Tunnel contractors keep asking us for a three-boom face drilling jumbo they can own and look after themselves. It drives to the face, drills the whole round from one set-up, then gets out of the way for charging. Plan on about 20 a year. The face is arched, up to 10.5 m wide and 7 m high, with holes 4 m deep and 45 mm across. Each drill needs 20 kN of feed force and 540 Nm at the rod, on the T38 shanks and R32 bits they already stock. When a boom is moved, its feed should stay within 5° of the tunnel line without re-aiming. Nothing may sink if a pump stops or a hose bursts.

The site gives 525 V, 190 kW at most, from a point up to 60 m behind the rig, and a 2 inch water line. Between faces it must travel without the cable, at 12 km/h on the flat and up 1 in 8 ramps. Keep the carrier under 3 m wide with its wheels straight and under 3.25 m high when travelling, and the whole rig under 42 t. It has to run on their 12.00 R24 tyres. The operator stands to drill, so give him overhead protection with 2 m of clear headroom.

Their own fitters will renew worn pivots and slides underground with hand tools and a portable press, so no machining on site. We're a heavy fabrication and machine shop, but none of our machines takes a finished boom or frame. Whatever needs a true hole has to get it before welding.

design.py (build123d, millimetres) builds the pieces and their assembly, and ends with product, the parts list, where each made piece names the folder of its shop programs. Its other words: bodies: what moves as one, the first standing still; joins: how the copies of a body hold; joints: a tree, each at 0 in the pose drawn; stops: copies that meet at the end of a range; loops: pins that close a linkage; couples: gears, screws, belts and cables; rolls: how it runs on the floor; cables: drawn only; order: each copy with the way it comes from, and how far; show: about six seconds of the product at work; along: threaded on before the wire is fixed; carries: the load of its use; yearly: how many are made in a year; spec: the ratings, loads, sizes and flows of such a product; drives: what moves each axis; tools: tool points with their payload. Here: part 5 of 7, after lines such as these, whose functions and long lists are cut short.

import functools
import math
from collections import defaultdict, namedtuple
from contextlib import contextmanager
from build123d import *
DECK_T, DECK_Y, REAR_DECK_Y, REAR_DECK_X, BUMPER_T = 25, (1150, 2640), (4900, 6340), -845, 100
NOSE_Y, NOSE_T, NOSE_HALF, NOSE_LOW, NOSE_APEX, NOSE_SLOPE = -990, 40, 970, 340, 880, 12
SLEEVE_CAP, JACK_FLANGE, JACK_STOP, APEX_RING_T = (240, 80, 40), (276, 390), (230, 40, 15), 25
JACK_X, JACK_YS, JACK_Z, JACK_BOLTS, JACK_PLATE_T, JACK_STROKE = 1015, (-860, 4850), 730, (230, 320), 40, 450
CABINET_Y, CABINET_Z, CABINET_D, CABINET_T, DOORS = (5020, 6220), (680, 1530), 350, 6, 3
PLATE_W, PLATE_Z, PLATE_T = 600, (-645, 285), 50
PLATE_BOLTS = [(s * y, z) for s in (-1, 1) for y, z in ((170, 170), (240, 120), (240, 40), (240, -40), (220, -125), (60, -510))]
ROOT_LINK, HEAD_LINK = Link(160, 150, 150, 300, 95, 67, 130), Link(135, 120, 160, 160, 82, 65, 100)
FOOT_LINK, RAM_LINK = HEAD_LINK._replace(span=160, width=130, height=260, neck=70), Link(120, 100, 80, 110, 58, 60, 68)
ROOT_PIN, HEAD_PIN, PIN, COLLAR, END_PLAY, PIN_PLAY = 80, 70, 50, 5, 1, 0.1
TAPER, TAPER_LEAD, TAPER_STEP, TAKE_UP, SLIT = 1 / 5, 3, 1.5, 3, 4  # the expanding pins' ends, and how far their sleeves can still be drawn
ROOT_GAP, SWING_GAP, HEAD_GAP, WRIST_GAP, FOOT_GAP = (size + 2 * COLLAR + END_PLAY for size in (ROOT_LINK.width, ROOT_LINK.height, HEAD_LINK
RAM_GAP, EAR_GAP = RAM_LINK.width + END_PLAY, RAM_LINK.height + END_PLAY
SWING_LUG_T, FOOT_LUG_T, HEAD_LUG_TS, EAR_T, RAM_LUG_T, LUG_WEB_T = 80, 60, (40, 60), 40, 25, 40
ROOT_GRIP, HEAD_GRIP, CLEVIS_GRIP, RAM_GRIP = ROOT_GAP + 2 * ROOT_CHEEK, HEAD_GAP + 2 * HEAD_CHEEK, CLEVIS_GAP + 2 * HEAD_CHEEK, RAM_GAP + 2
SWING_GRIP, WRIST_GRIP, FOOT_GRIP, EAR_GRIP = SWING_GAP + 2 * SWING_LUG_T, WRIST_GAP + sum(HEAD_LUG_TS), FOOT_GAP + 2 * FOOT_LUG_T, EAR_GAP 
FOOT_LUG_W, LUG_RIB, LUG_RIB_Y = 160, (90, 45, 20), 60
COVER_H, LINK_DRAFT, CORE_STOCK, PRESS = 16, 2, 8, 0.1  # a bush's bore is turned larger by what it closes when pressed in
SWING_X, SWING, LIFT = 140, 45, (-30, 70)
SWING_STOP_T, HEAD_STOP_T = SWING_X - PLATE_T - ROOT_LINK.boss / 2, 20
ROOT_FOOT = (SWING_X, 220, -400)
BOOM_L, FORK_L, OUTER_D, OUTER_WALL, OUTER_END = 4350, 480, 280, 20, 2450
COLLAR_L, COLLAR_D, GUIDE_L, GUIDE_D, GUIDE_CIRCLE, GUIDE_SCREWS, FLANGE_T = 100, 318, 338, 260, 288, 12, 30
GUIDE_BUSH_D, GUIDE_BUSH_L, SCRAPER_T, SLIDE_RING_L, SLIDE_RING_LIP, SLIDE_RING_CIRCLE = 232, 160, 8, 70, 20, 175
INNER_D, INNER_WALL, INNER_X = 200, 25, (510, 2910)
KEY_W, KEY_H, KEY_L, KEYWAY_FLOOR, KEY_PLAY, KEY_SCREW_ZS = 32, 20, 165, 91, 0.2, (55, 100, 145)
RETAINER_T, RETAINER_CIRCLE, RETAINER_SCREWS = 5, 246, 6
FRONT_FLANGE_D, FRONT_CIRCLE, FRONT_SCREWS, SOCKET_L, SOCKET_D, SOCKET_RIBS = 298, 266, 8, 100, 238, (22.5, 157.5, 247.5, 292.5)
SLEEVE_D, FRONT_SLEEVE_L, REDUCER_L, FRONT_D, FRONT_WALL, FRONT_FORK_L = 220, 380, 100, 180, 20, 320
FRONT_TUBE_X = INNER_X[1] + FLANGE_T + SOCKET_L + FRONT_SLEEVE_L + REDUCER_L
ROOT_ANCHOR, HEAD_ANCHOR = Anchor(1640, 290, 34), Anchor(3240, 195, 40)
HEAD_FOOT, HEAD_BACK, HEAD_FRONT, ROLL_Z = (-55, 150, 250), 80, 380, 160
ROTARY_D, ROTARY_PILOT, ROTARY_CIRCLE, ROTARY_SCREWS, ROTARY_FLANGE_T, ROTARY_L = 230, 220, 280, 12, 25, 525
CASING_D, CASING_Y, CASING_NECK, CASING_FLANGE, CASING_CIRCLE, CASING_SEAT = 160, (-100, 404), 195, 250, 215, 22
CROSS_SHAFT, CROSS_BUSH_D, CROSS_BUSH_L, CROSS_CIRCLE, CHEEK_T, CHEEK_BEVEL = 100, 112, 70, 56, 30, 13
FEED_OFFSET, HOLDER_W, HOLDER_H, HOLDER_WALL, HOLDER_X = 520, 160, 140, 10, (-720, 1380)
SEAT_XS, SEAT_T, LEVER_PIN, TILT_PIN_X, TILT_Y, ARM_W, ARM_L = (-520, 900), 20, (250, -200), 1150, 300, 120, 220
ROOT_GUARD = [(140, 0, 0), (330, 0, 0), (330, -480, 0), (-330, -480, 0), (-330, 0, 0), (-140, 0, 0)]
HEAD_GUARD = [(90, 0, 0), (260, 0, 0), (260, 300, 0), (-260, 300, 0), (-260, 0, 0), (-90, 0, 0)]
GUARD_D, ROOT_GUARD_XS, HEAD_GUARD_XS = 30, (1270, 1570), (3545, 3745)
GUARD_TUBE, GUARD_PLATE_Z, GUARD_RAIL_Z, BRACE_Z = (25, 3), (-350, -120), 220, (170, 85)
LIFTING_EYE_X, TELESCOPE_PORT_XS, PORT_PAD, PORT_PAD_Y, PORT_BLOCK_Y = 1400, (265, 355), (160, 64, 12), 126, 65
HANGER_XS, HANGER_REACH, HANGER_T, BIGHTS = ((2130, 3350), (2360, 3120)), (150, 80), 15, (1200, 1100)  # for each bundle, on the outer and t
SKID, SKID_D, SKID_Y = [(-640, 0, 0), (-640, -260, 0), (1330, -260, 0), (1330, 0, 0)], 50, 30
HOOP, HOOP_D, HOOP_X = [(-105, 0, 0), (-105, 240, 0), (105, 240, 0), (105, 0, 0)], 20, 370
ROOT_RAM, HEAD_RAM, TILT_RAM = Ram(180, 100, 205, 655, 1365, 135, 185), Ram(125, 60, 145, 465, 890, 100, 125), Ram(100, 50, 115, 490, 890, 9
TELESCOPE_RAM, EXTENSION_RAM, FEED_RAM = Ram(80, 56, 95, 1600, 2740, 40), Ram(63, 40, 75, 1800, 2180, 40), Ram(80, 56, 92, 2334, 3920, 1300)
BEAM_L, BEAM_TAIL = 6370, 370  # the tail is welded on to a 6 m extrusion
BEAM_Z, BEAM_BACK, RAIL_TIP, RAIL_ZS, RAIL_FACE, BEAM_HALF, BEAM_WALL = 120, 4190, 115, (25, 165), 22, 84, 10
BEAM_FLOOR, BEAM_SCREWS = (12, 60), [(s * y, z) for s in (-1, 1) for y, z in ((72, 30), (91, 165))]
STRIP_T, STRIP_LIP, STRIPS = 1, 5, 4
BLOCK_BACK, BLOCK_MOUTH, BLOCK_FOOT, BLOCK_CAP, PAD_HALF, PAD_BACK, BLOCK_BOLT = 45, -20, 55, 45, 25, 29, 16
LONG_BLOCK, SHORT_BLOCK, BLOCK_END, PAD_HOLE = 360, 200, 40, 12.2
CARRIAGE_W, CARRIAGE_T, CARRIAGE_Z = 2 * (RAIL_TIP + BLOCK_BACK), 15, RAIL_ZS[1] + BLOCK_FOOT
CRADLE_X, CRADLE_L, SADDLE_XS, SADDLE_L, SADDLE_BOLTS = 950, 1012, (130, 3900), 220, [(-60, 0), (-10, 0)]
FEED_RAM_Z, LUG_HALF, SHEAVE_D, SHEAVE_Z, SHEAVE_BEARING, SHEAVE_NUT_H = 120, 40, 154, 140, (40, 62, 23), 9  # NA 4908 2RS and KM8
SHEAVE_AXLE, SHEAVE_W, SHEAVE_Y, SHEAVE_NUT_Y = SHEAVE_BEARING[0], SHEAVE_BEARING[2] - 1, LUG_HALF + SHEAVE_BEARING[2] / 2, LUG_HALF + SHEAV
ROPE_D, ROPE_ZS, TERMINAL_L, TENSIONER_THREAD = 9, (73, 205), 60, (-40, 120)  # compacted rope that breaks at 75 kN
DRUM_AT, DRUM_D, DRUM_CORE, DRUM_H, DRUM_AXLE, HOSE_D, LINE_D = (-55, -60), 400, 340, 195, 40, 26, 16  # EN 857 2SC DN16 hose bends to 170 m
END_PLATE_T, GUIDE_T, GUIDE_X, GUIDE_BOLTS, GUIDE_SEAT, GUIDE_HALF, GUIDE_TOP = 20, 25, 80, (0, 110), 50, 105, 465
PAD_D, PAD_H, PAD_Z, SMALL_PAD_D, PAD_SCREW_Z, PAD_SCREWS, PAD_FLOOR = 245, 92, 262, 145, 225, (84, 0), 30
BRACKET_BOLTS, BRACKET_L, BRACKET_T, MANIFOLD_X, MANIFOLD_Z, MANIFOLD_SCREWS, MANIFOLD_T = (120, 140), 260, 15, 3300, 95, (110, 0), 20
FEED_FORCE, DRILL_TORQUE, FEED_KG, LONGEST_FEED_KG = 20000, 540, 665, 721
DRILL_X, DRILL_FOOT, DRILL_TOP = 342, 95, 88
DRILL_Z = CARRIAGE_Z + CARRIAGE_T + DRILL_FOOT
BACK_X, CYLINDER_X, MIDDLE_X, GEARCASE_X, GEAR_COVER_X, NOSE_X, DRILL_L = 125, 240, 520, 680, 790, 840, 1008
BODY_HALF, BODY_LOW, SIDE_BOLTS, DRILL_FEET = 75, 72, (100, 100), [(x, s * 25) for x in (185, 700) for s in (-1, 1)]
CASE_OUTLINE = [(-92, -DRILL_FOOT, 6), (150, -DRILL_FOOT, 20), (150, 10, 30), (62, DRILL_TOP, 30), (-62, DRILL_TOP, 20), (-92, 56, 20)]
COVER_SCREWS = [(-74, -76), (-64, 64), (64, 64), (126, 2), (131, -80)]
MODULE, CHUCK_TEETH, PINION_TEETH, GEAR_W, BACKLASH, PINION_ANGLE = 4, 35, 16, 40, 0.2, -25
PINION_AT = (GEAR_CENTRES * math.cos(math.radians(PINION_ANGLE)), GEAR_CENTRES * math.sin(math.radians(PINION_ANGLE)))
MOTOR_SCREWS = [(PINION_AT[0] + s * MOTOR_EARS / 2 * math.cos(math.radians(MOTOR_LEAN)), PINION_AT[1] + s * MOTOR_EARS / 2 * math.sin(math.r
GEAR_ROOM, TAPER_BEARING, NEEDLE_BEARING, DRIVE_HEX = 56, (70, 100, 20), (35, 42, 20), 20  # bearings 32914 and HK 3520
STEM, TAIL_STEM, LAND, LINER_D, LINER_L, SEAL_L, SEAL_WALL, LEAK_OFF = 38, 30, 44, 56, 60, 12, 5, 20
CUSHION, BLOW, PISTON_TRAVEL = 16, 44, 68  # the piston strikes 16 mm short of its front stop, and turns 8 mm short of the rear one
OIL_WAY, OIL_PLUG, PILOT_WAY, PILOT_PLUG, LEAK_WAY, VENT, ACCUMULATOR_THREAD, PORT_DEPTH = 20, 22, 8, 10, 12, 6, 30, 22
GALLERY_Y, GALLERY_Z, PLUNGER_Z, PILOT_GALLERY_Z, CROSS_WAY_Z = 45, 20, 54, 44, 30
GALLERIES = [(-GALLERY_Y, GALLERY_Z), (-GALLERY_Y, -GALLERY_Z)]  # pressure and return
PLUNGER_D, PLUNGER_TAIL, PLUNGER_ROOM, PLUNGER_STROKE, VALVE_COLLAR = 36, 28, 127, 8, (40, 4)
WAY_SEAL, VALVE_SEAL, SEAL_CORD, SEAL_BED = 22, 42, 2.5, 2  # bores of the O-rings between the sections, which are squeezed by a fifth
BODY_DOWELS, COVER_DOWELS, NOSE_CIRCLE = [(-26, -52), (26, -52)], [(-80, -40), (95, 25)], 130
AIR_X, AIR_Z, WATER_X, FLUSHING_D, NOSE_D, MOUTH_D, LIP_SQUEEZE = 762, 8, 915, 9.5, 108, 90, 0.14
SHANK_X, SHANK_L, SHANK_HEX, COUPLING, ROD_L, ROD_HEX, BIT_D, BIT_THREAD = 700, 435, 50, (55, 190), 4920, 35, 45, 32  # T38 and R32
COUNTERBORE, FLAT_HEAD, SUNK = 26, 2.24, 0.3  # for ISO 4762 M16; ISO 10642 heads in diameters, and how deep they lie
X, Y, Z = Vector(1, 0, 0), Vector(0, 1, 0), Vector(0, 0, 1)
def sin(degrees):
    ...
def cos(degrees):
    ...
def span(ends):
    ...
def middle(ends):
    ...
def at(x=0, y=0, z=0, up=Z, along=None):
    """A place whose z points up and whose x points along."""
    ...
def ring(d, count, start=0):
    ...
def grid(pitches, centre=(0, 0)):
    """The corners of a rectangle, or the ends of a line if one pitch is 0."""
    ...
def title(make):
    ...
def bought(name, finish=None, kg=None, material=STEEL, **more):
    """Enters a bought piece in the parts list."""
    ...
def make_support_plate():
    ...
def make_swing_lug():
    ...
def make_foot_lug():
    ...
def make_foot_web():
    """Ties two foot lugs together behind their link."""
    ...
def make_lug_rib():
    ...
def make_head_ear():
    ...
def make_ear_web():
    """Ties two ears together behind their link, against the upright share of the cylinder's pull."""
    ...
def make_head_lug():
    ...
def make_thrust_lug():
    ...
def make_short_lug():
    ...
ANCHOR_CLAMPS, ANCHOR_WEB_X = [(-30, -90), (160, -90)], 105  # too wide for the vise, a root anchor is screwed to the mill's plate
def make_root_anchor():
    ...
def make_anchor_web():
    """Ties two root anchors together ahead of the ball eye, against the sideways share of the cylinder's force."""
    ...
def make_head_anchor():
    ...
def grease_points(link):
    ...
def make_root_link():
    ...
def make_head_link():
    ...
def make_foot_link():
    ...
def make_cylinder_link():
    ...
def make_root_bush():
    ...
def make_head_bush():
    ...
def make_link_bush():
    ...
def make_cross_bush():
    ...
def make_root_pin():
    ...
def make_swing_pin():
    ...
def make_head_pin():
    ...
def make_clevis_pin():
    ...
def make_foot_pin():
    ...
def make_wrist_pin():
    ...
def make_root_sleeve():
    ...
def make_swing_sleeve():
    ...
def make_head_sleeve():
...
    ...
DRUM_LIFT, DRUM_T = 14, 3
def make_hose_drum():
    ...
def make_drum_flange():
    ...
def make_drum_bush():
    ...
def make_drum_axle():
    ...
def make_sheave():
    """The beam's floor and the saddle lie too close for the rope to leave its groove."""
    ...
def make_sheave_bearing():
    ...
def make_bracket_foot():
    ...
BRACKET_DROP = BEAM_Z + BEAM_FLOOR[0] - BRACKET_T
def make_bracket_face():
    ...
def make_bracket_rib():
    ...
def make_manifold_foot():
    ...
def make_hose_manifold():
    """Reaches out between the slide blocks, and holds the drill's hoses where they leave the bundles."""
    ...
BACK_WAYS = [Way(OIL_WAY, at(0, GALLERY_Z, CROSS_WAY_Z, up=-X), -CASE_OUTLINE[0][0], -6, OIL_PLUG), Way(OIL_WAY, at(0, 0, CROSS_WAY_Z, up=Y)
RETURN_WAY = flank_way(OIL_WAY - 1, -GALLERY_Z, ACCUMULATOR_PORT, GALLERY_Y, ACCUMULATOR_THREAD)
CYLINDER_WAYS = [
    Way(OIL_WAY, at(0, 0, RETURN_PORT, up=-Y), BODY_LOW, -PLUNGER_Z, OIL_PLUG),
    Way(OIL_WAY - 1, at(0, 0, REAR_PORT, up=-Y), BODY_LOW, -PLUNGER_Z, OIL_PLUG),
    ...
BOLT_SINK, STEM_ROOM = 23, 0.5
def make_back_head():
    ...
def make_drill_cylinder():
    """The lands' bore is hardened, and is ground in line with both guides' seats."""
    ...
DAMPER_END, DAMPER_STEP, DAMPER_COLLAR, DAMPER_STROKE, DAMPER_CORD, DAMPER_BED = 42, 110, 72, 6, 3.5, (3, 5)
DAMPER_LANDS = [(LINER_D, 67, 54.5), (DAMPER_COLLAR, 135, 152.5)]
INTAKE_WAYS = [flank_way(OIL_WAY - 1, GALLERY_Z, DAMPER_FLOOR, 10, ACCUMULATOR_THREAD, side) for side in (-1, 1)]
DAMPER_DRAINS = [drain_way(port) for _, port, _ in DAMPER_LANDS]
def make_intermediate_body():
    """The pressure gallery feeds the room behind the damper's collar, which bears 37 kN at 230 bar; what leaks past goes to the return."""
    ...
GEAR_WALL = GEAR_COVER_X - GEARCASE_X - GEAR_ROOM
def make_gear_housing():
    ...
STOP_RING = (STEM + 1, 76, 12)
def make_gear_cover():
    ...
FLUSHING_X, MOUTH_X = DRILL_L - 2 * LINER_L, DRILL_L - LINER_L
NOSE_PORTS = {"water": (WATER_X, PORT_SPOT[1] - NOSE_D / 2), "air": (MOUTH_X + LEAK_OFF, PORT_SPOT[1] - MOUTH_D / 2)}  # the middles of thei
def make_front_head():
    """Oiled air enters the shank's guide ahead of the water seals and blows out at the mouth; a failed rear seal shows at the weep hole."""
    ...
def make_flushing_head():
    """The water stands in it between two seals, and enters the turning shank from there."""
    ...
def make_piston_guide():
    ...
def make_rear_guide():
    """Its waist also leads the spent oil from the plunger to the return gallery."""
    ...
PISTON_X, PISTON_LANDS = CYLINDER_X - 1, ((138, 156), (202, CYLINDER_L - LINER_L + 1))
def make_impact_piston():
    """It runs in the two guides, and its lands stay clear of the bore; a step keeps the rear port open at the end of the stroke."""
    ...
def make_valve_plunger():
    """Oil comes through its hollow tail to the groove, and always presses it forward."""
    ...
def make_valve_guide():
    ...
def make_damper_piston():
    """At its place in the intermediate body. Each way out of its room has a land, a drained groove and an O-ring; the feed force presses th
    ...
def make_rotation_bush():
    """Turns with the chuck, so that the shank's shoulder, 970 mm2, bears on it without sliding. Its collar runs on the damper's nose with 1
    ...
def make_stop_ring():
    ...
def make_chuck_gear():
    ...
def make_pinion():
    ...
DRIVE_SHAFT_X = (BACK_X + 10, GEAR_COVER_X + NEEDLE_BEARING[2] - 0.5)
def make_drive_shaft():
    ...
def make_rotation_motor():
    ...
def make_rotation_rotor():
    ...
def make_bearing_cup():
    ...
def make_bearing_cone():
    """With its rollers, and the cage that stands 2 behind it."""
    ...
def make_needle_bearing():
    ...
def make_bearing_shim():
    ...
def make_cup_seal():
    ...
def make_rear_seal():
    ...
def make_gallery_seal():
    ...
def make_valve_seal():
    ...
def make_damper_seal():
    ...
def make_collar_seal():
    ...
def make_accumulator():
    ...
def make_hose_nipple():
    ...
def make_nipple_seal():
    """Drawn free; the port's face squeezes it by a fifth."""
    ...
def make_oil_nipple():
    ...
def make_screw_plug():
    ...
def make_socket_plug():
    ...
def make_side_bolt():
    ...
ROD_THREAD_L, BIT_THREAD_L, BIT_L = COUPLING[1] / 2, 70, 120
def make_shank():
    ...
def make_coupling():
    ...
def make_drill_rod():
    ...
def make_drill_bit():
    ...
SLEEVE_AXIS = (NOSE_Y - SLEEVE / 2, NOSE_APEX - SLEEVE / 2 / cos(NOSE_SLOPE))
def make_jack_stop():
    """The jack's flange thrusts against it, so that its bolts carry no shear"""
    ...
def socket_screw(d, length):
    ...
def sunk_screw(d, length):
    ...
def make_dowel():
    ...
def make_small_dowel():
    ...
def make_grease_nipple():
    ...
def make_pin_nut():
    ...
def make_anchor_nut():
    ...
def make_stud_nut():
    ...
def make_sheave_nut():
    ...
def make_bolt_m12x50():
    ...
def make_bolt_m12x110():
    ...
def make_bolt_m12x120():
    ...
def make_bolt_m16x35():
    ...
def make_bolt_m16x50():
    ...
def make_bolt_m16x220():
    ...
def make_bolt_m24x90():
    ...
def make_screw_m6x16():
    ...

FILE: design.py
@bought("ISO4762 M8x16")
def make_screw_m8x16():
    return socket_screw(8, 16)


@bought("ISO4762 M8x20")
def make_screw_m8x20():
    return socket_screw(8, 20)


@bought("ISO4762 M10x20")
def make_screw_m10x20():
    return socket_screw(10, 20)

@bought("ISO4762 M10x30")
def make_screw_m10x30():
    return socket_screw(10, 30)


@bought("ISO4762 M10x35")
def make_screw_m10x35():
    return socket_screw(10, 35)


@bought("ISO4762 M10x70")
def make_screw_m10x70():
    return socket_screw(10, 70)


@bought("ISO4762 M12x30")
def make_screw_m12x30():
    return socket_screw(12, 30)


@bought("ISO4762 M12x35")
def make_screw_m12x35():
    return socket_screw(12, 35)


@bought("ISO4762 M12x40")
def make_screw_m12x40():
    return socket_screw(12, 40)


@bought("ISO4762 M12x50")
def make_screw_m12x50():
    return socket_screw(12, 50)


@bought("ISO4762 M16x45")
def make_screw_m16x45():
    return socket_screw(16, 45)


@bought("ISO4762 M16x50")
def make_screw_m16x50():
    return socket_screw(16, 50)


@bought("ISO4762 M16x55")
def make_screw_m16x55():
    return socket_screw(16, 55)


@bought("ISO10642 M10x35")
def make_sunk_screw_m10x35():
    return sunk_screw(10, 35)


@bought("ISO10642 M12x50")
def make_sunk_screw_m12x50():
    return sunk_screw(12, 50)


# ======== Putting it together: every copy's place, body, joins and turn in the order

PLACES, BODIES = defaultdict(list), {"frame": []}
JOINS, JOINTS, LOOPS, COUPLES, STOPS, DRIVES, TOOLS, CABLES, FLOWS = [], [], [], [], [], [], [], [], []
BENCHES = [[]]


class Site:
    """A frame of reference on one body."""

    def __init__(self, body, frame=Location()):
        self.body, self.frame = body, frame
        BODIES.setdefault(body, [])

    def __mul__(self, place):
        return Site(self.body, self.frame * place)

    def point(self, *xyz):
        return (self.frame * Pos(*xyz)).position

    def way(self, direction):
        return self.point(*direction) - self.frame.position

    def local(self, point):
        return (self.frame.inverse() * Pos(point)).position

    def copy(self, make, place=Location(), **joins):
        PLACES[make].append(self.frame * place)
        name = f"{title(make)}-{len(PLACES[make])}"
        BODIES[self.body].append(name)
        JOINS.extend([name, other, kind] for kind, others in joins.items() for other in ([others] if isinstance(others, str) else others))
        return name

    def step(self, names, way, travel):
        BENCHES[-1].append({"put": list(names), "from": list(self.way(way)), "travel": travel})
        return names

    def steer(self, names, *moves, **more):
        """They come in by several moves, which are listed from their place outward."""
        BENCHES[-1].append({"put": list(names), "path": [list(self.way(move)) for move in moves], **more})
        return names

    def put(self, make, place=Location(), way=None, travel=300, **joins):
        """One copy, which comes along its own z unless another way is given."""
        return self.step([self.copy(make, place, **joins)], way or Plane(place).z_dir, travel)[0]

    def several(self, make, spots, place=Location(), travel=150, singly=False, **joins):
        """Screws and the like on the face z = 0 of the place."""
        if singly:
            return [self.put(make, place * Pos(u, v), travel=travel, **joins) for u, v in spots]
        return self.step([self.copy(make, place * Pos(u, v), **joins) for u, v in spots], Plane(place).z_dir, travel)

    @contextmanager
    def aside(self, name, way, travel, first=None):
        """What is put in here is built on a bench, and then comes in as one; first is a move next to its place."""
        BENCHES.append([])
        yield
        steps = BENCHES.pop()
        BENCHES[-1].append({"group": name, "steps": steps})
        if first:
            self.steer([f"@{name}"], first, way * travel)
        else:
            self.step([f"@{name}"], way, travel)

    def joint(self, kind, name, body, origin, axis, value=0, limits=None, **more):
        """The site of a body that stands at that value of a hinge or slide; the limits count from the joint's own zero."""
        reach = {"range": [limit - value for limit in limits]} if limits else {}
        JOINTS.append({"name": name, "type": kind, "on": self.body, "moves": body, "at": list(self.point(*origin)), "axis": list(self.way(axis)), **reach, **more})
        return Site(body, self.frame * Pos(*origin) * (Location((0, 0, 0), axis, value) if kind == "hinge" else Pos(axis * value)))


def drive(joint, fixed, moving, rated, speed, brake=True, peak=1.25):
    """Peak is a quarter over rated, as 250 bar is over 200."""
    DRIVES.append({"joint": joint, "by": [fixed, moving], "rated": round(rated), "peak": round(rated * peak), "speed": speed, "brake": brake})


def push(ram):
    return 20 * math.pi * ram.bore ** 2 / 4


def pull(ram):
    return 20 * math.pi * (ram.bore ** 2 - ram.rod ** 2) / 4


PIN_SLEEVES = {make_root_pin: [make_root_sleeve] * 2, make_swing_pin: [make_swing_sleeve] * 2, make_head_pin: [make_head_sleeve] * 2,
               make_clevis_pin: [make_head_sleeve] * 2, make_foot_pin: [make_foot_sleeve] * 2, make_wrist_pin: [make_head_sleeve, make_foot_sleeve]}


def pin_with_sleeves(site, make, grip, place, lugs):
    """Each bolt presses its sleeve in between the pin's taper and the lug."""
    pin = site.put(make, place, travel=grip + 20)
    for sleeve, lug, way in zip(PIN_SLEEVES[make], lugs, (-Z, Z)):
        face = place * at(*way * (grip / 2), up=way)
        site.put(sleeve, face, travel=SWING_LUG_T, press=[pin, lug])
        site.put(make_pin_cover, face * Pos(0, 0, TAKE_UP), travel=20)
        site.put(make_bolt_m16x50, face * Pos(0, 0, TAKE_UP + COVER_H), travel=55)


def pin_with_nut(site, place, make=make_cylinder_pin, grip=RAM_GRIP):
    site.put(make, place * Pos(0, 0, grip / 2), travel=grip + 20)
    site.put(make_anchor_nut if make is make_anchor_pin else make_pin_nut, place * at(0, 0, -grip / 2, up=-Z), travel=20)


def sealed_nipple(site, place):
    site.step([site.copy(make, place) for make in (make_hose_nipple, make_nipple_seal)], Plane(place).z_dir, 50)


def lug_pair(site, make, place, gap, thickness, base, way):
    return site.step([site.copy(make, place * Pos(0, 0, side * (gap + thickness) / 2), weld=base) for side in (-1, 1)], way, 200)


def bushed_link(site, make, bush, link, place):
    casting = site.put(make, place)
    for x, axis, length in ((0, Z, link.height), (link.span, Y, link.width)):
        for way in (axis, -axis):
            site.put(bush, place * at(*(X * x + way * (length / 2)), up=way), travel=80, press=casting)
    for point in grease_points(link):
        site.put(make_grease_nipple, place * point, travel=20)
    return casting


def anchor_place(anchor, side, up):
    """At a ball eye: x along the boom, y away from its axis, z along the pin."""
    outward = Vector(0, side * sin(anchor.splay), up * cos(anchor.splay))
    return at(*(X * anchor.x + outward * anchor.radius), up=X.cross(outward))


def tripod_leg(name, base, foot, member, anchor, ram, makes, cross):
    """A cylinder from a cross link on the base to a ball eye on the boom member."""
    ball, reach = member.point(*anchor.position), cross[-1].span
    aim = base.local(ball) - Vector(foot)
    link = base.joint("hinge", f"{name} link", f"{name} link", foot, Z, math.degrees(math.atan2(aim.Y, aim.X)))
    aim = link.local(ball) - X * reach
    rod = link.joint("hinge", f"{name} clevis", f"{name} rod", (reach, 0, 0), -Y, math.degrees(math.atan2(aim.Z, aim.X)))
    case = rod.joint("slide", f"{name} cylinder", f"{name} barrel", (ram.closed - ram.tail - ram.stroke, 0, 0), X, aim.length - ram.closed)
    LOOPS.append({"between": [case.body, member.body], "type": "ball", "at": list(ball), "axis": list(member.way(Plane(anchor).z_dir))})
    pin = case.local(ball + member.way(Plane(anchor).z_dir)) - case.local(ball)
    unit = [case.copy(makes[0], at(ram.tail + ram.stroke, up=-X, along=X.cross(pin).normalized())),
            rod.copy(makes[1], at(ram.closed, up=-X, along=Z)), member.copy(makes[2], anchor)]
    member.step(unit, X * math.copysign(1, anchor.position.Z), 1900)
    outward = Plane(anchor).z_dir.Y * anchor.position.Y > 0
    pin_with_nut(member, anchor if outward else anchor * Rot(180, 0, 0), make_anchor_pin if ram is ROOT_RAM else make_cylinder_pin)
    eye = at(up=Y if rod.way(Y).dot(member.way(Y)) * anchor.position.Y > 0 else -Y)
    with rod.aside(f"{name} link", -X, 150):
        bushed_link(link, *cross, at())
    if ram is ROOT_RAM:
        pin_with_sleeves(rod, make_clevis_pin, CLEVIS_GRIP, eye, [unit[1]] * 2)
    else:
        pin_with_nut(rod, eye)
    return unit[:2], case


def slide_blocks(site, long, x, rail_z, up):
    """A block with its pad on each rail, bolted to the plate that lies on their feet."""
    make_block, make_pad, length = (make_long_block, make_long_pad, LONG_BLOCK) if long else (make_short_block, make_short_pad, SHORT_BLOCK)
    for side in (-1, 1):
        place = at(x, side * RAIL_TIP, rail_z, up=X * (-side * up), along=Y * side)
        with site.aside(f"{title(make_block)} {len(PLACES[make_block]) + 1}".lower(), Y * side, 90):
            site.put(make_block, place)
            site.put(make_pad, place, Y * -side, 80)
    site.several(make_bolt_m12x120 if long else make_bolt_m12x110, block_bolts(length), at(x, 0, rail_z + up * (BLOCK_FOOT + (SEAT_T if long else CARRIAGE_T)), up=Z * up))


def build_drill(name, cradle):
    """The rock drill, built up from its gear housing."""
    drill = cradle * Pos(DRILL_X - CRADLE_X, 0, DRILL_Z)
    chuck = drill.joint("hinge", f"{name} rotation", f"{name} drill string", (GEARCASE_X + GEAR_WALL, 0, 0), X)
    pinion = drill.joint("hinge", f"{name} pinion", f"{name} pinion", (GEARCASE_X + GEAR_WALL, *PINION_AT), X)
    piston = drill.joint("slide", f"{name} percussion", f"{name} impact piston", (PISTON_X, 0, 0), X, 0, (-PISTON_TRAVEL, 0), holds_by="load")
    valve = drill.joint("slide", f"{name} valve", f"{name} valve plunger", (CYLINDER_X, 0, PLUNGER_Z), X, 0, (-PLUNGER_STROKE, 0), holds_by="load")
    damper = drill.joint("slide", f"{name} damper", f"{name} damper piston", (MIDDLE_X + DAMPER_STEP, 0, 0), X, 0, (-DAMPER_STROKE, 0), holds_by="load")
    floor = GEARCASE_X + GEAR_WALL

    def station(x, spot=(0, 0), way=X):
        return at(x, *spot, up=way)

    def rear_face(x):
        return at(x, up=-X, along=-Y)

    def plug(x, ways):
        for way in ways:
            make = {PILOT_PLUG: make_screw_plug, OIL_PLUG: make_socket_plug, ACCUMULATOR_THREAD: make_accumulator}[way.plug]
            drill.put(make, station(x) * way.place * Pos(0, 0, way.mouth), travel=30)
    galleries = [(-u, v) for u, v in GALLERIES]  # as seen from behind
    with drill.aside(f"{name} rock drill", Z, 400):
        housing = drill.put(make_gear_housing, station(GEARCASE_X))
        drill.put(make_needle_bearing, station(floor - NEEDLE_BEARING[2], PINION_AT), press=housing)
        mesh = at(up=X) * Rot(0, 0, PINION_ANGLE)
        gear = chuck.copy(make_chuck_gear, mesh)
        drill.step([drill.copy(make_bearing_cup, station(floor - TAPER_BEARING[2]), press=housing), chuck.copy(make_bearing_cone, station(-TAPER_BEARING[2]), press=gear)], X, 200)
        drill.step([gear], X, 200)
        wheel = pinion.put(make_pinion, mesh * Rot(0, 0, 180 / PINION_TEETH))
        drill.several(make_small_dowel, COVER_DOWELS, station(GEAR_COVER_X), press=housing)
        with drill.aside(f"{name} gear cover", X, 200):
            cover = drill.put(make_gear_cover, station(GEAR_COVER_X))
            drill.put(make_needle_bearing, station(GEAR_COVER_X, PINION_AT), -X, press=cover)
            drill.put(make_bearing_shim, station(GEAR_COVER_X + TAPER_BEARING[2]), -X)
            drill.step([drill.copy(make_bearing_cup, station(GEAR_COVER_X + TAPER_BEARING[2], way=-X), press=cover),
                        chuck.copy(make_bearing_cone, station(GEAR_ROOM + TAPER_BEARING[2], way=-X), press=gear)], -X, 200)
        drill.several(make_screw_m10x70, COVER_SCREWS, station(NOSE_X))
        chuck.put(make_shank, Pos(SHANK_X - floor, 0, 0) * mesh)
        drill.put(make_stop_ring, station(NOSE_X - STOP_RING[2]), travel=400)
        drill.several(make_small_dowel, ring(NOSE_CIRCLE, 2, 135), station(NOSE_X), press=cover)
        with drill.aside(f"{name} front head", X, 400):
            nose = drill.put(make_front_head, station(NOSE_X))
            with drill.aside(f"{name} flushing head", X, 200):
                drill.put(make_flushing_head, station(FLUSHING_X), press=nose)
                drill.put(make_cup_seal, station(FLUSHING_X), -X)
            with drill.aside(f"{name} shank guide", X, 200):
                drill.put(make_piston_guide, station(MOUTH_X), press=nose)
                drill.put(make_cup_seal, station(MOUTH_X), -X)
        drill.several(make_screw_m10x35, ring(NOSE_CIRCLE, 4), station(NOSE_X + 20))
        for port in (*NOSE_PORTS.values(), (AIR_X, CASE_OUTLINE[0][0], AIR_Z)):
            sealed_nipple(drill, at(*port, up=-Y))
        chuck.put(make_rotation_bush, Pos(SHANK_X - CUSHION - floor, 0, 0) * mesh, -X, 100)
        drill.several(make_small_dowel, BODY_DOWELS, rear_face(GEARCASE_X), press=housing)
        with drill.aside(f"{name} intermediate body", -X, 200):
            body = drill.put(make_intermediate_body, station(MIDDLE_X))
            with damper.aside(f"{name} damper", X, 200):
                damper.put(make_damper_piston, station(-DAMPER_STEP))
                for make, (*_, z), way in zip((make_damper_seal, make_collar_seal), DAMPER_LANDS, (-X, X)):
                    damper.put(make, station(z - DAMPER_STEP), way, 40)
            plug(MIDDLE_X, DAMPER_DRAINS)
            drill.several(make_small_dowel, BODY_DOWELS, rear_face(MIDDLE_X), press=body)
            drill.several(make_gallery_seal, galleries, rear_face(MIDDLE_X + SEAL_BED / 2))
        with drill.aside(f"{name} drill cylinder", -X, 400):
            cylinder = drill.put(make_drill_cylinder, station(CYLINDER_X))
            drill.put(make_piston_guide, rear_face(MIDDLE_X), X, press=cylinder)
            piston.put(make_impact_piston, at(up=X), -X, 600)
            drill.put(make_rear_guide, station(CYLINDER_X), -X, press=cylinder)
            drill.put(make_rear_seal, station(CYLINDER_X), -X)
            drill.put(make_cup_seal, station(MIDDLE_X - SEAL_L))
            valve.put(make_valve_plunger, at(up=X), -X)
            drill.put(make_valve_guide, station(CYLINDER_X, (0, PLUNGER_Z)), -X)
            plug(CYLINDER_X, CYLINDER_WAYS)
        with drill.aside(f"{name} back head", -X, 300):
            drill.put(make_back_head, station(BACK_X))
            plug(BACK_X, BACK_WAYS)
            drill.several(make_gallery_seal, GALLERIES, station(CYLINDER_X - SEAL_BED / 2))
            drill.put(make_valve_seal, station(CYLINDER_X - SEAL_BED / 2, (0, PLUNGER_Z)))
        drill.several(make_side_bolt, grid(SIDE_BOLTS), rear_face(BACK_X + BOLT_SINK), 650)
        drill.several(make_oil_nipple, galleries, rear_face(BACK_X), 50, singly=True)
        pinion.put(make_drive_shaft, Pos(DRIVE_SHAFT_X[0] - floor, 0, 0) * mesh * Rot(0, 0, 180 / PINION_TEETH), -X, 750)
        motor = drill.step([drill.copy(make_rotation_motor, station(BACK_X, PINION_AT)),
                            pinion.copy(make_rotation_rotor, Pos(BACK_X - floor, 0, 0) * mesh * Rot(0, 0, 180 / PINION_TEETH))], -X, 200)
        drill.several(make_screw_m10x30, [(u, -v) for u, v in MOTOR_SCREWS], station(BACK_X - 14, way=-X))
        plug(MIDDLE_X, INTAKE_WAYS)
    COUPLES.append({"follows": f"{name} pinion", "drive": f"{name} rotation", "ratio": -CHUCK_TEETH / PINION_TEETH, "between": [wheel, gear]})
    FLOWS.append({"of": "water", "bar": 20, "in": list(drill.point(WATER_X, NOSE_PORTS["water"][1] - 25, 0)), "out": list(drill.point(SHANK_X + SHANK_L + ROD_L + 45, 0, 0))})
    drive(f"{name} rotation", *motor, DRILL_TORQUE, 1800, brake=False)
    return chuck * Pos(SHANK_X + SHANK_L - floor, 0, 0)


def build_feed(name, hoses, feed):
    """Beam, feed cylinder, saddles, cradle and drill string."""
    saddles = feed.joint("slide", f"{name} feed cylinder", f"{name} saddles", (0, 0, FEED_RAM_Z), X, 0, (0, FEED_RAM.stroke)) * Pos(0, 0, -FEED_RAM_Z)
    cradle = feed.joint("slide", f"{name} drill travel", f"{name} cradle", (CRADLE_X, 0, RAIL_ZS[1]), X, 0, (0, 2 * FEED_RAM.stroke)) * Pos(0, 0, -RAIL_ZS[1])
    level, top = CARRIAGE_Z + CARRIAGE_T / 2, CARRIAGE_Z + CARRIAGE_T
    beam = feed.put(make_feed_beam, at(BEAM_TAIL, up=X))
    tail = feed.put(make_beam_tail, at(up=X), -X, weld=beam)
    for x in (k * BEAM_L / STRIPS for k in range(STRIPS)):
        feed.step([feed.copy(make_rail_strip, at(x, side * RAIL_TIP, z, up=X, along=Y * side)) for side in (-1, 1) for z in RAIL_ZS], X, BEAM_L - x + 50)
    ram = at(FEED_RAM.closed, 0, FEED_RAM_Z, up=-X, along=Z)
    rod, case = feed.copy(make_feed_rod, ram), saddles.copy(make_feed_barrel, ram)
    with feed.aside(f"{name} feed cylinder", Z, 300):
        feed.step([rod, case], Z, 300)
        for x, side in zip(SHEAVE_XS, (-1, 1)):
            place = at(x, side * SHEAVE_Y, SHEAVE_Z, up=Y * side)
            with saddles.aside(f"{name} sheave at {x:g}", Y * side, 60):
                saddles.put(make_sheave_bearing, place, travel=40, press=saddles.put(make_sheave, place))
            saddles.put(make_sheave_nut, at(x, side * SHEAVE_NUT_Y, SHEAVE_Z, up=Y * side), travel=30)
    with feed.aside(f"{name} rear plate", -X, 300):
        feed.put(make_rear_plate, at(-END_PLATE_T / 2, up=X))
        with feed.aside(f"{name} rope tensioner", X, 80):
            feed.put(make_rope_tensioner, at(0, SHEAVE_Y, ROPE_ZS[0], up=X))
            feed.put(make_nut_m12, at(0, SHEAVE_Y, ROPE_ZS[0], up=X), -X, 60)
        feed.put(make_nut_m12, at(-END_PLATE_T, SHEAVE_Y, ROPE_ZS[0], up=-X), travel=40)
    feed.several(make_screw_m12x50, BEAM_SCREWS, at(-END_PLATE_T, up=-X, along=-Y))
    feed.put(make_stud_nut, at(-END_PLATE_T, 0, FEED_RAM_Z, up=-X), travel=40)
    x, y = SADDLE_XS[0] + DRUM_AT[0], -hoses * DRUM_AT[1]
    saddles.put(make_drum_saddle, at(SADDLE_XS[0], 0, level))
    saddles.several(make_screw_m12x35, SADDLE_BOLTS, at(SADDLE_XS[0], 0, top))
    slide_blocks(saddles, False, SADDLE_XS[0], RAIL_ZS[1], 1)
    with saddles.aside(f"{name} hose drum", Z, 300):
        core = saddles.put(make_hose_drum, at(x, y, top + DRUM_LIFT + DRUM_T))
        for way in (-Z, Z):
            face = at(x, y, top + DRUM_H / 2, up=way) * Pos(0, 0, DRUM_H / 2 - DRUM_LIFT)
            saddles.put(make_drum_bush, face, snap=saddles.put(make_drum_flange, face * Pos(0, 0, -DRUM_T), weld=core))
    saddles.put(make_drum_axle, at(x, y, top + DRUM_H + END_PLAY / 2))
    saddles.put(make_bolt_m16x220, at(x, y, top + DRUM_H + END_PLAY / 2 + 10))
    with saddles.aside(f"{name} middle guide", Z, 300):
        x = SADDLE_XS[1] + GUIDE_X
        saddles.put(make_guide_saddle, at(SADDLE_XS[1], 0, level))
        guide = saddles.put(make_middle_guide, at(x, up=X), Z)
        saddles.several(make_screw_m12x35, grid(GUIDE_BOLTS), at(x, 0, CARRIAGE_Z, up=-Z))
        saddles.put(make_middle_bush, at(x + GUIDE_T / 2, 0, DRILL_Z, up=X), snap=guide)
    saddles.several(make_screw_m12x35, SADDLE_BOLTS, at(SADDLE_XS[1], 0, top))
    slide_blocks(saddles, False, SADDLE_XS[1], RAIL_ZS[1], 1)
    with cradle.aside(f"{name} cradle", Z, 400):
        plate = cradle.put(make_cradle, at(0, 0, level))
        cradle.put(make_rope_anchor, at(up=X), -Z, weld=plate)
        for side in (-1, 1):
            cradle.put(make_rope_terminal, at(side * ANCHOR_T / 2, side * SHEAVE_Y, ROPE_ZS[1], up=X * side), travel=40)
        string = build_drill(name, cradle)
        cradle.several(make_bolt_m16x35, DRILL_FEET, at(DRILL_X - CRADLE_X, 0, CARRIAGE_Z, up=-Z))
    for x in CRADLE_BLOCK_XS:
        slide_blocks(cradle, False, x, RAIL_ZS[1], 1)
    cradle.put(make_accumulator, at(DRILL_X - CRADLE_X + CYLINDER_X, 0, DRILL_Z, up=X) * RETURN_WAY.place * Pos(0, 0, RETURN_WAY.mouth), travel=30)
    face = BEAM_L + END_PLATE_T
    with feed.aside(f"{name} front guide", X, 300):
        front = feed.put(make_front_plate, at(face - END_PLATE_T / 2, up=X))
        feed.put(make_rod_bush, at(BEAM_L, 0, DRILL_Z, up=-X), snap=front)
        feed.put(make_rope_terminal, at(BEAM_L, -SHEAVE_Y, ROPE_ZS[0], up=-X), travel=40)
    feed.several(make_sunk_screw_m12x50, BEAM_SCREWS, at(face - SUNK, up=X))
    feed.put(make_centre_pad if name == "centre" else make_nose_pad, at(face, up=X))
    feed.several(make_bolt_m12x50, grid(PAD_SCREWS, (0, PAD_SCREW_Z)), at(face + PAD_FLOOR, up=X))
    string.put(make_coupling, at(-ROD_THREAD_L, up=X), travel=120)
    string.put(make_drill_rod, at(up=X), travel=ROD_L + 150)
    string.put(make_drill_bit, at(ROD_L - BIT_THREAD_L, up=X), travel=150)
    bracket = feed * Pos(BRACKET_X, 0, -BEAM_Z)
    with feed.aside(f"{name} manifold", Y * hoses, 200):
        foot = feed.put(make_manifold_foot, at(MANIFOLD_X, hoses * (BEAM_HALF + BEAM_WALL / 2), MANIFOLD_Z, up=Y))
        feed.put(make_hose_manifold, at(MANIFOLD_X, up=X * hoses, along=Y * hoses), Y * hoses, weld=foot)
    feed.several(make_screw_m8x20, grid(MANIFOLD_SCREWS), at(MANIFOLD_X, hoses * (BEAM_HALF + BEAM_WALL), MANIFOLD_Z, up=Y * hoses))
    COUPLES.append({"follows": f"{name} feed cylinder", "drive": f"{name} drill travel", "ratio": 0.5, "cable": True})
    drive(f"{name} drill travel", rod, case, FEED_FORCE, 500)  # at 80 bar, to which the valve block reduces it
    return beam, bracket, saddles, cradle


def bundle_sides(stance):
    """The flank of the boom that each bundle runs along."""
    return [-stance.hand] * 2 if stance.mount[0] else [-1, 1]

def build_boom(name, stance):
    """One boom, built on a stand from its outer member outward, and bolted to the console."""
    hand = stance.hand
    plate = Site("frame", at(*stance.mount, along=-Y))
    root = plate.joint("hinge", f"{name} swing", f"{name} root link", (SWING_X, 0, 0), Z, stance.swing, (-SWING, SWING))
    outer = root.joint("hinge", f"{name} lift", f"{name} outer member", (ROOT_LINK.span, 0, 0), -Y, stance.lift, LIFT)
    inner = outer.joint("slide", f"{name} telescope", f"{name} inner member", (OUTER_END, 0, 0), X, stance.telescope, (0, TELESCOPE_RAM.stroke)) * Pos(-OUTER_END, 0, 0)
    wrist = inner.joint("hinge", f"{name} head tilt", f"{name} head link", (BOOM_L, 0, 0), -Y, stance.head_tilt, (-LIFT[1], -LIFT[0]))
    head = wrist.joint("hinge", f"{name} head swing", f"{name} head", (HEAD_LINK.span, 0, 0), Z, stance.head_swing, (-SWING, SWING))
    casing = head.joint("hinge", f"{name} roll", f"{name} casing", (HEAD_FRONT, 0, ROLL_Z), X, stance.roll, (-180, 180)) * Pos(ROTARY_L + CASING_NECK, 0, 0)
    holder = casing.joint("hinge", f"{name} feed tilt", f"{name} holder", (0, 0, 0), -Y, stance.tilt, (-5, 90)) * Pos(0, hand * FEED_OFFSET, 0)
    feed = holder.joint("slide", f"{name} extension", f"{name} feed", (0, 0, 0), X, stance.extension, (0, EXTENSION_RAM.stroke)) * Pos(-BEAM_BACK, 0, BEAM_Z)
    sides, out = {"a": -1, "b": 1}, Y * hand
    mouth, flange = OUTER_END + COLLAR_L, INNER_X[1] + FLANGE_T

    def hangers(member, end, d, tube):
        for side, xs in zip(bundle_sides(stance), HANGER_XS):
            member.put(make_hose_hanger, at(xs[end], side * (d / 2 + HANGER_REACH[0]), along=Y * -side), Y * side, weld=tube)

    def ribs(lug, base, y, z):
        plate.step([plate.copy(make_lug_rib, at(PLATE_T, y + side * LUG_RIB_Y, z, up=-Y if z > 0 else Y), weld=[base, lug]) for side in sides.values()], X, 200)

    with plate.aside(f"{name} boom", X, 600):
        fork = outer.put(make_root_fork, at(up=Z * hand))
        tube = outer.put(make_outer_tube, at(FORK_L, up=X), weld=fork)
        collar = outer.put(make_outer_collar, at(OUTER_END, up=X), weld=tube)
        for side in sides.values():
            place = anchor_place(ROOT_ANCHOR, side, -1)
            lugs = lug_pair(outer, make_root_anchor, place, RAM_GAP, RAM_LUG_T, tube, Plane(place).y_dir)
            outer.put(make_anchor_web, place * at(ANCHOR_WEB_X, up=X, along=-Z), Plane(place).y_dir, weld=[tube, *lugs])
        hoops = outer.steer([outer.copy(make_root_guard, at(x, up=X), weld=tube) for x in ROOT_GUARD_XS], X * -100, Z * -400)
        for side in sides.values():
            outer.put(make_guard_plate, at(middle(ROOT_GUARD_XS), side * (ROOT_GUARD[1][0] + GUARD_D / 2 + 2), middle(GUARD_PLATE_Z), up=Y * side), weld=hoops)
            for y, z, way in ((ROOT_GUARD[1][0], GUARD_PLATE_Z[1] + GUARD_D / 2, Y * side), (ROOT_GUARD[1][0] - 2.5 * GUARD_D, 0, Z)):
                outer.put(make_guard_bar, at(ROOT_GUARD_XS[0] + GUARD_D / 2, side * y, z, up=X), way, weld=hoops)
        outer.put(make_lifting_eye, at(LIFTING_EYE_X, 0, OUTER_D / 2 + 40, up=-Y), Z, weld=tube)
        hangers(outer, 0, OUTER_D, tube)
        outer.several(make_dowel, GUIDE_DOWELS, at(mouth, up=X), press=collar)
        ram = at(ROOT_FORK.floor, up=X, along=out)
        telescope = outer.step([outer.copy(make_telescope_barrel, ram), inner.copy(make_telescope_rod, ram)], X, 2600)
        outer.several(make_long_nipple, TELESCOPE_PORTS, at(0, -hand * PORT_BLOCK_Y, up=-out))
        outer.put(make_stud_nut, at(ROOT_FORK.throat, up=-X), travel=200)
        with inner.aside(f"{name} inner tube", X, 2800):
            slider = inner.put(make_inner_tube, at(INNER_X[0], up=X))
            end = inner.put(make_inner_flange, at(INNER_X[1], up=X), weld=slider)
            inner.several(make_dowel, FRONT_DOWELS, at(flange, up=X), press=end)
            with outer.aside(f"{name} guide housing", -X, 2450):
                housing = outer.put(make_guide_housing, at(mouth, up=X))
                for side in sides.values():
                    outer.put(make_key, at(mouth, side * (KEY_BACK - KEY_H / 2), up=X), travel=GUIDE_L + 20)
                    outer.several(make_sunk_screw_m10x35, KEY_SCREWS, at(mouth, side * KEY_SCREW_HEAD, up=Y * side))
                outer.put(make_guide_bush, at(mouth + GUIDE_L - SCRAPER_T - GUIDE_BUSH_L, up=X), press=housing)
                outer.put(make_scraper, at(mouth + GUIDE_L - SCRAPER_T / 2, up=X), press=housing)
                outer.put(make_scraper_retainer, at(mouth + GUIDE_L + RETAINER_T / 2, up=X))
                outer.several(make_screw_m6x16, ring(RETAINER_CIRCLE, RETAINER_SCREWS), at(mouth + GUIDE_L + RETAINER_T, up=X))
                outer.put(make_grease_nipple, at(mouth, up=X) * GUIDE_GREASE, travel=20)
            inner.put(make_slide_ring, at(INNER_X[0] - SLIDE_RING_LIP, up=X), -X)
            inner.several(make_screw_m10x35, ring(SLIDE_RING_CIRCLE, 4, 45), at(INNER_X[0] - SLIDE_RING_LIP, up=-X))
        outer.several(make_screw_m16x55, ring(GUIDE_CIRCLE, GUIDE_SCREWS, 15), at(mouth + FLANGE_T, up=X), 80, singly=True)
        inner.put(make_stud_nut, at(flange + 5, up=X), travel=40)
        with inner.aside(f"{name} front member", X, 300):
            last = inner.put(make_front_socket, at(flange, up=X))
            for angle in SOCKET_RIBS:
                inner.put(make_socket_rib, at(flange, up=X) * Rot(0, 0, angle) * ACROSS, X, 100, weld=last)
            sleeve = inner.put(make_front_sleeve, at(flange + SOCKET_L, up=X), weld=last)
            last = inner.put(make_front_cone, at(FRONT_TUBE_X - REDUCER_L, up=X), weld=sleeve)
            neck = inner.put(make_front_tube, at(FRONT_TUBE_X, up=X), weld=last)
            front_fork = inner.put(make_front_fork, at(BOOM_L, along=-X), X, weld=neck)
            for side in sides.values():
                place = anchor_place(HEAD_ANCHOR, side, 1)
                lug_pair(inner, make_head_anchor, place, RAM_GAP, RAM_LUG_T, sleeve, Plane(place).y_dir)
            hoops = inner.step([inner.copy(make_head_guard, at(x, up=X), weld=neck) for x in HEAD_GUARD_XS], Z, 400)
            for side in sides.values():
                inner.put(make_guard_rail, at(HEAD_GUARD_XS[0] + GUARD_D / 2, side * HEAD_GUARD[1][0], GUARD_RAIL_Z, up=X), Y * side, weld=hoops)
                inner.put(make_guard_brace, at(HEAD_GUARD_XS[0] + GUARD_D / 2, side * HEAD_GUARD[1][0], BRACE_Z[0], up=BRACE_RUN.normalized(), along=Y), Y * side, weld=hoops)
            hangers(inner, 1, SLEEVE_D, sleeve)
        inner.several(make_screw_m16x55, ring(FRONT_CIRCLE, FRONT_SCREWS), at(flange + FLANGE_T, up=X), 60, singly=True)

        with root.aside(f"{name} root link", -X, 300):
            root_link = bushed_link(root, make_root_link, make_root_bush, ROOT_LINK, at())
        pin_with_sleeves(outer, make_root_pin, ROOT_GRIP, at(up=Y), [fork] * 2)
        with wrist.aside(f"{name} head link", X, 300):
            head_link = bushed_link(wrist, make_head_link, make_head_bush, HEAD_LINK, at(HEAD_LINK.span, along=-X))
        pin_with_sleeves(inner, make_head_pin, HEAD_GRIP, at(BOOM_L, up=Y), [front_fork] * 2)
        legs = {}
        for key, side in sides.items():
            legs["root", key] = tripod_leg(f"{name} root {key}", plate, (ROOT_FOOT[0], side * ROOT_FOOT[1], ROOT_FOOT[2]), outer,
                                           anchor_place(ROOT_ANCHOR, side, -1), ROOT_RAM, (make_root_barrel, make_root_rod, make_root_ball), (make_foot_link, make_head_bush, FOOT_LINK))
            legs["head", key] = tripod_leg(f"{name} head {key}", head, (HEAD_FOOT[0], side * HEAD_FOOT[1], HEAD_FOOT[2]), inner,
                                           anchor_place(HEAD_ANCHOR, side, 1), HEAD_RAM, (make_head_barrel, make_head_rod, make_head_ball), (make_cylinder_link, make_link_bush, RAM_LINK))

        with plate.aside(f"{name} support plate", -X, 400):
            base = plate.put(make_support_plate, at(PLATE_T / 2, up=X))
            swing_lugs, foot_lugs = lug_pair(plate, make_swing_lug, at(SWING_X, along=-X), SWING_GAP, SWING_LUG_T, base, X), {}
            ribs(swing_lugs[1], base, 0, SWING_GRIP / 2)
            for side in sides.values():
                y, z = side * ROOT_FOOT[1], ROOT_FOOT[2]
                lugs = foot_lugs[side] = lug_pair(plate, make_foot_lug, at(ROOT_FOOT[0], y, z, along=-X), FOOT_GAP, FOOT_LUG_T, base, X)
                plate.put(make_foot_web, at(PLATE_T + LUG_RIB[2] / 2, y, z, up=X), weld=[base, *lugs])
                ribs(lugs[0], base, y, z - FOOT_GRIP / 2)
                stop = plate.put(make_swing_stop, at(PLATE_T + SWING_STOP_T / 2, up=X, along=Y * side), weld=base)
                STOPS.append({"joint": f"{name} swing", "at": side * SWING - stance.swing, "between": [root_link, stop]})
        pin_with_sleeves(plate, make_swing_pin, SWING_GRIP, at(SWING_X), swing_lugs)
        with head.aside(f"{name} head", X, 400):
            bell = head.put(make_boom_head, at(up=X))
            head_lugs = [head.put(make, at(0, 0, side * (WRIST_GAP + thickness) / 2), -X, weld=bell)
                         for make, side, thickness in zip((make_head_lug, make_thrust_lug), (-1, 1), HEAD_LUG_TS)]
            for side in sides.values():
                place = at(HEAD_FOOT[0], side * HEAD_FOOT[1], HEAD_FOOT[2])
                ears = lug_pair(head, make_head_ear, place, EAR_GAP, EAR_T, bell, -X)
                head.put(make_ear_web, place * at(up=Y), -X, weld=[bell, *ears])
                stop = head.put(make_head_stop, at(HEAD_BACK - HEAD_STOP_T / 2, up=X * side, along=Y * side), -X, weld=bell)
                STOPS.append({"joint": f"{name} head swing", "at": side * SWING - stance.head_swing, "between": [stop, head_link]})
            head.put(make_head_handle, at(HEAD_BACK - HOOP_D / 2, up=X), Z, weld=bell)
        pin_with_sleeves(head, make_wrist_pin, WRIST_GRIP, at(0, 0, span(HEAD_LUG_TS) / 2), head_lugs)
        for side in sides.values():
            pin_with_sleeves(plate, make_foot_pin, FOOT_GRIP, at(ROOT_FOOT[0], side * ROOT_FOOT[1], ROOT_FOOT[2]), foot_lugs[side])
            pin_with_nut(head, at(HEAD_FOOT[0], side * HEAD_FOOT[1], HEAD_FOOT[2]), make_ear_pin, EAR_GRIP)

        seat = at(HEAD_FRONT, 0, ROLL_Z, up=X)
        rotary = head.step([head.copy(make_rotary_housing, seat), casing.copy(make_rotary_shaft, at(-ROTARY_L - CASING_NECK, up=X))], X, 300)
        head.several(make_screw_m16x50, ring(ROTARY_CIRCLE, ROTARY_SCREWS, 15), seat * Pos(0, 0, ROTARY_FLANGE_T), 80)
        lever = at(LEVER_PIN[0], hand * TILT_Y, LEVER_PIN[1], up=-out, along=-Vector(LEVER_PIN[0], 0, LEVER_PIN[1]).normalized())
        with casing.aside(f"{name} casing", X, 300):
            tee = casing.put(make_tilt_casing, at(up=Z * hand))
            lug_pair(casing, make_tilt_lever, lever, RAM_GAP, RAM_LUG_T, tee, -Plane(lever).x_dir)
            for y, way in zip(CASING_Y, (-out, out)):
                casing.put(make_cross_bush, at(0, hand * y, up=way), travel=100, press=tee)
            casing.put(make_grease_nipple, at(up=Z * hand) * CASING_GREASE, travel=20)
        casing.several(make_screw_m16x45, CASING_SCREWS, at(CASING_SEAT - CASING_NECK, up=X), 80)
        flank, ram_y = -hand * HOLDER_W / 2, hand * (TILT_Y - FEED_OFFSET)
        with holder.aside(f"{name} holder", out, 700):
            box = holder.put(make_holder_tube, at(HOLDER_X[0], up=X))
            with holder.aside(f"{name} cross shaft", -out, 300):
                cheek = holder.put(make_holder_cheek, at(0, flank - hand * CHEEK_T / 2, up=-out), weld=box)
                holder.put(make_cross_shaft, at(0, flank - hand * CROSS_SHAFT_L, up=out), -out, weld=cheek)
            holder.several(make_holder_seat, [(x, 0) for x in SEAT_XS], at(0, 0, (HOLDER_H + SEAT_T) / 2), weld=box)
            holder.put(make_holder_end, at(HOLDER_X[1] + END_PLATE_T / 2, up=X), weld=box)
            arm = holder.put(make_holder_arm, at(TILT_PIN_X + HEAD_BACK + ARM_W / 2, flank, up=-out), weld=box)
            lug_pair(holder, make_short_lug, at(TILT_PIN_X, ram_y, up=Y), RAM_GAP, RAM_LUG_T, arm, -X)
            skid = holder.put(make_skid, at(0, hand * SKID_Y, -HOLDER_H / 2, up=-Y), -Z, weld=box)
            holder.put(make_hose_hoop, at(HOOP_X, hand * (SKID_Y - SKID_D / 2), SKID[1][1] - HOLDER_H / 2, up=Z * -hand), -Z, weld=skid)
        end = at(0, flank - hand * CROSS_SHAFT_L, up=-out)
        holder.put(make_shaft_cover, end * Pos(0, 0, CARRIAGE_T / 2))
        holder.several(make_screw_m12x35, ring(CROSS_CIRCLE, 4, 45), end * Pos(0, 0, CARRIAGE_T))

        eye = holder.point(TILT_PIN_X, ram_y, 0)
        aim = casing.local(eye) - lever.position
        rod = casing.joint("hinge", f"{name} tilt eye", f"{name} tilt rod", tuple(lever.position), -Y, math.degrees(math.atan2(aim.Z, aim.X)))
        case = rod.joint("slide", f"{name} tilt cylinder", f"{name} tilt barrel", (TILT_RAM.closed, 0, 0), X, aim.length - TILT_RAM.closed)
        LOOPS.append({"between": [case.body, holder.body], "at": list(eye), "axis": list(holder.way(Y))})
        tilter = rod.steer([case.copy(make_tilt_barrel, at(up=-X, along=Z)), rod.copy(make_tilt_rod, at(TILT_RAM.closed, up=-X, along=Z))], Z * 130, (X + Z) * 700)
        pin_with_nut(casing, lever)
        pin_with_nut(holder, at(TILT_PIN_X, ram_y, up=-out))
    plate.several(make_bolt_m24x90, PLATE_BOLTS, at(PLATE_T, up=X), 100, singly=True)

    with feed.aside(f"{name} feed", Z, 100):
        beam, bracket, saddles, cradle = build_feed(name, stance.hoses, feed)
    for x in SEAT_XS:
        slide_blocks(holder, True, x, BEAM_Z + RAIL_ZS[0], -1)
    with feed.aside(f"{name} extension cylinder", -X, 2700):
        foot = bracket.put(make_bracket_foot, at(0, 0, BRACKET_DROP + BRACKET_T / 2))
        face = bracket.put(make_bracket_face, at(-BRACKET_T / 2, up=X), -Z, weld=foot)
        bracket.step([bracket.copy(make_bracket_rib, at(0, side * 42, up=-Y), weld=[foot, face]) for side in sides.values()], -Z, 200)
        extender = bracket.step([holder.copy(make_extension_rod, at(HOLDER_X[1] - EXTENSION_RAM.closed, up=X)), bracket.copy(make_extension_barrel, at(up=X))], X, 100)
        bracket.put(make_stud_nut, at(-BRACKET_T, up=-X), travel=60)
    bracket.several(make_screw_m12x40, BRACKET_SCREWS, at(0, 0, BRACKET_DROP, up=-Z))
    holder.put(make_stud_nut, at(HOLDER_X[1] + END_PLATE_T, up=X), travel=40)

    # Both cylinders of a tripod work both of its axes; one is named for each
    drive(f"{name} swing", *legs["root", "a"][0], (push(ROOT_RAM) + pull(ROOT_RAM)) * ROOT_FOOT[1] / 1000 * cos(SWING), 10)
    drive(f"{name} lift", *legs["root", "b"][0], 2 * push(ROOT_RAM) * -ROOT_FOOT[2] / 1000 * 0.9, 8)
    drive(f"{name} telescope", *telescope, push(TELESCOPE_RAM), 200)
    drive(f"{name} head tilt", *legs["head", "a"][0], 2 * pull(HEAD_RAM) * HEAD_FOOT[2] / 1000 * 0.9, 8)
    drive(f"{name} head swing", *legs["head", "b"][0], (push(HEAD_RAM) + pull(HEAD_RAM)) * HEAD_FOOT[1] / 1000 * cos(SWING), 10)
    drive(f"{name} roll", *rotary, 14000, 25)
    drive(f"{name} feed tilt", *tilter, pull(TILT_RAM) * 0.21, 10)
    drive(f"{name} extension", *extender, pull(EXTENSION_RAM), 250)
    TOOLS.append({"on": beam, "at": list(feed.point(BEAM_L + END_PLATE_T + PAD_H, 0, DRILL_Z)), "payload_kg": LONGEST_FEED_KG - FEED_KG})
    return dict(plate=plate, outer=outer, inner=inner, head=head, casing=casing, holder=holder, feed=feed, saddles=saddles, cradle=cradle, tilter=case,
                legs={key: leg[1] for key, leg in legs.items()})


FRAME = Site("frame")
SIDES = {"left": -1, "right": 1}
ACROSS = at(up=-Y)  # for plates drawn in x and z


def sleeve_place(side):
    """On a jack sleeve's axis at the apex: z outward and down, y up."""
    return at(0, *SLEEVE_AXIS, up=Vector(side * cos(NOSE_SLOPE), 0, -sin(NOSE_SLOPE)), along=Y * side)


CABINET = FRAME * at(REAR_DECK_X, middle(CABINET_Y), middle(CABINET_Z), up=Y, along=-X)
CABINET_WALL = CABINET * at(CABINET_T, up=X, along=-Z)


def jack_stop(site, side, y, plate):
    site.put(make_jack_stop, at(side * (JACK_X + JACK_STOP[2] / 2), y, JACK_Z + (JACK_FLANGE[1] + JACK_STOP[1]) / 2, up=X * side), weld=plate)
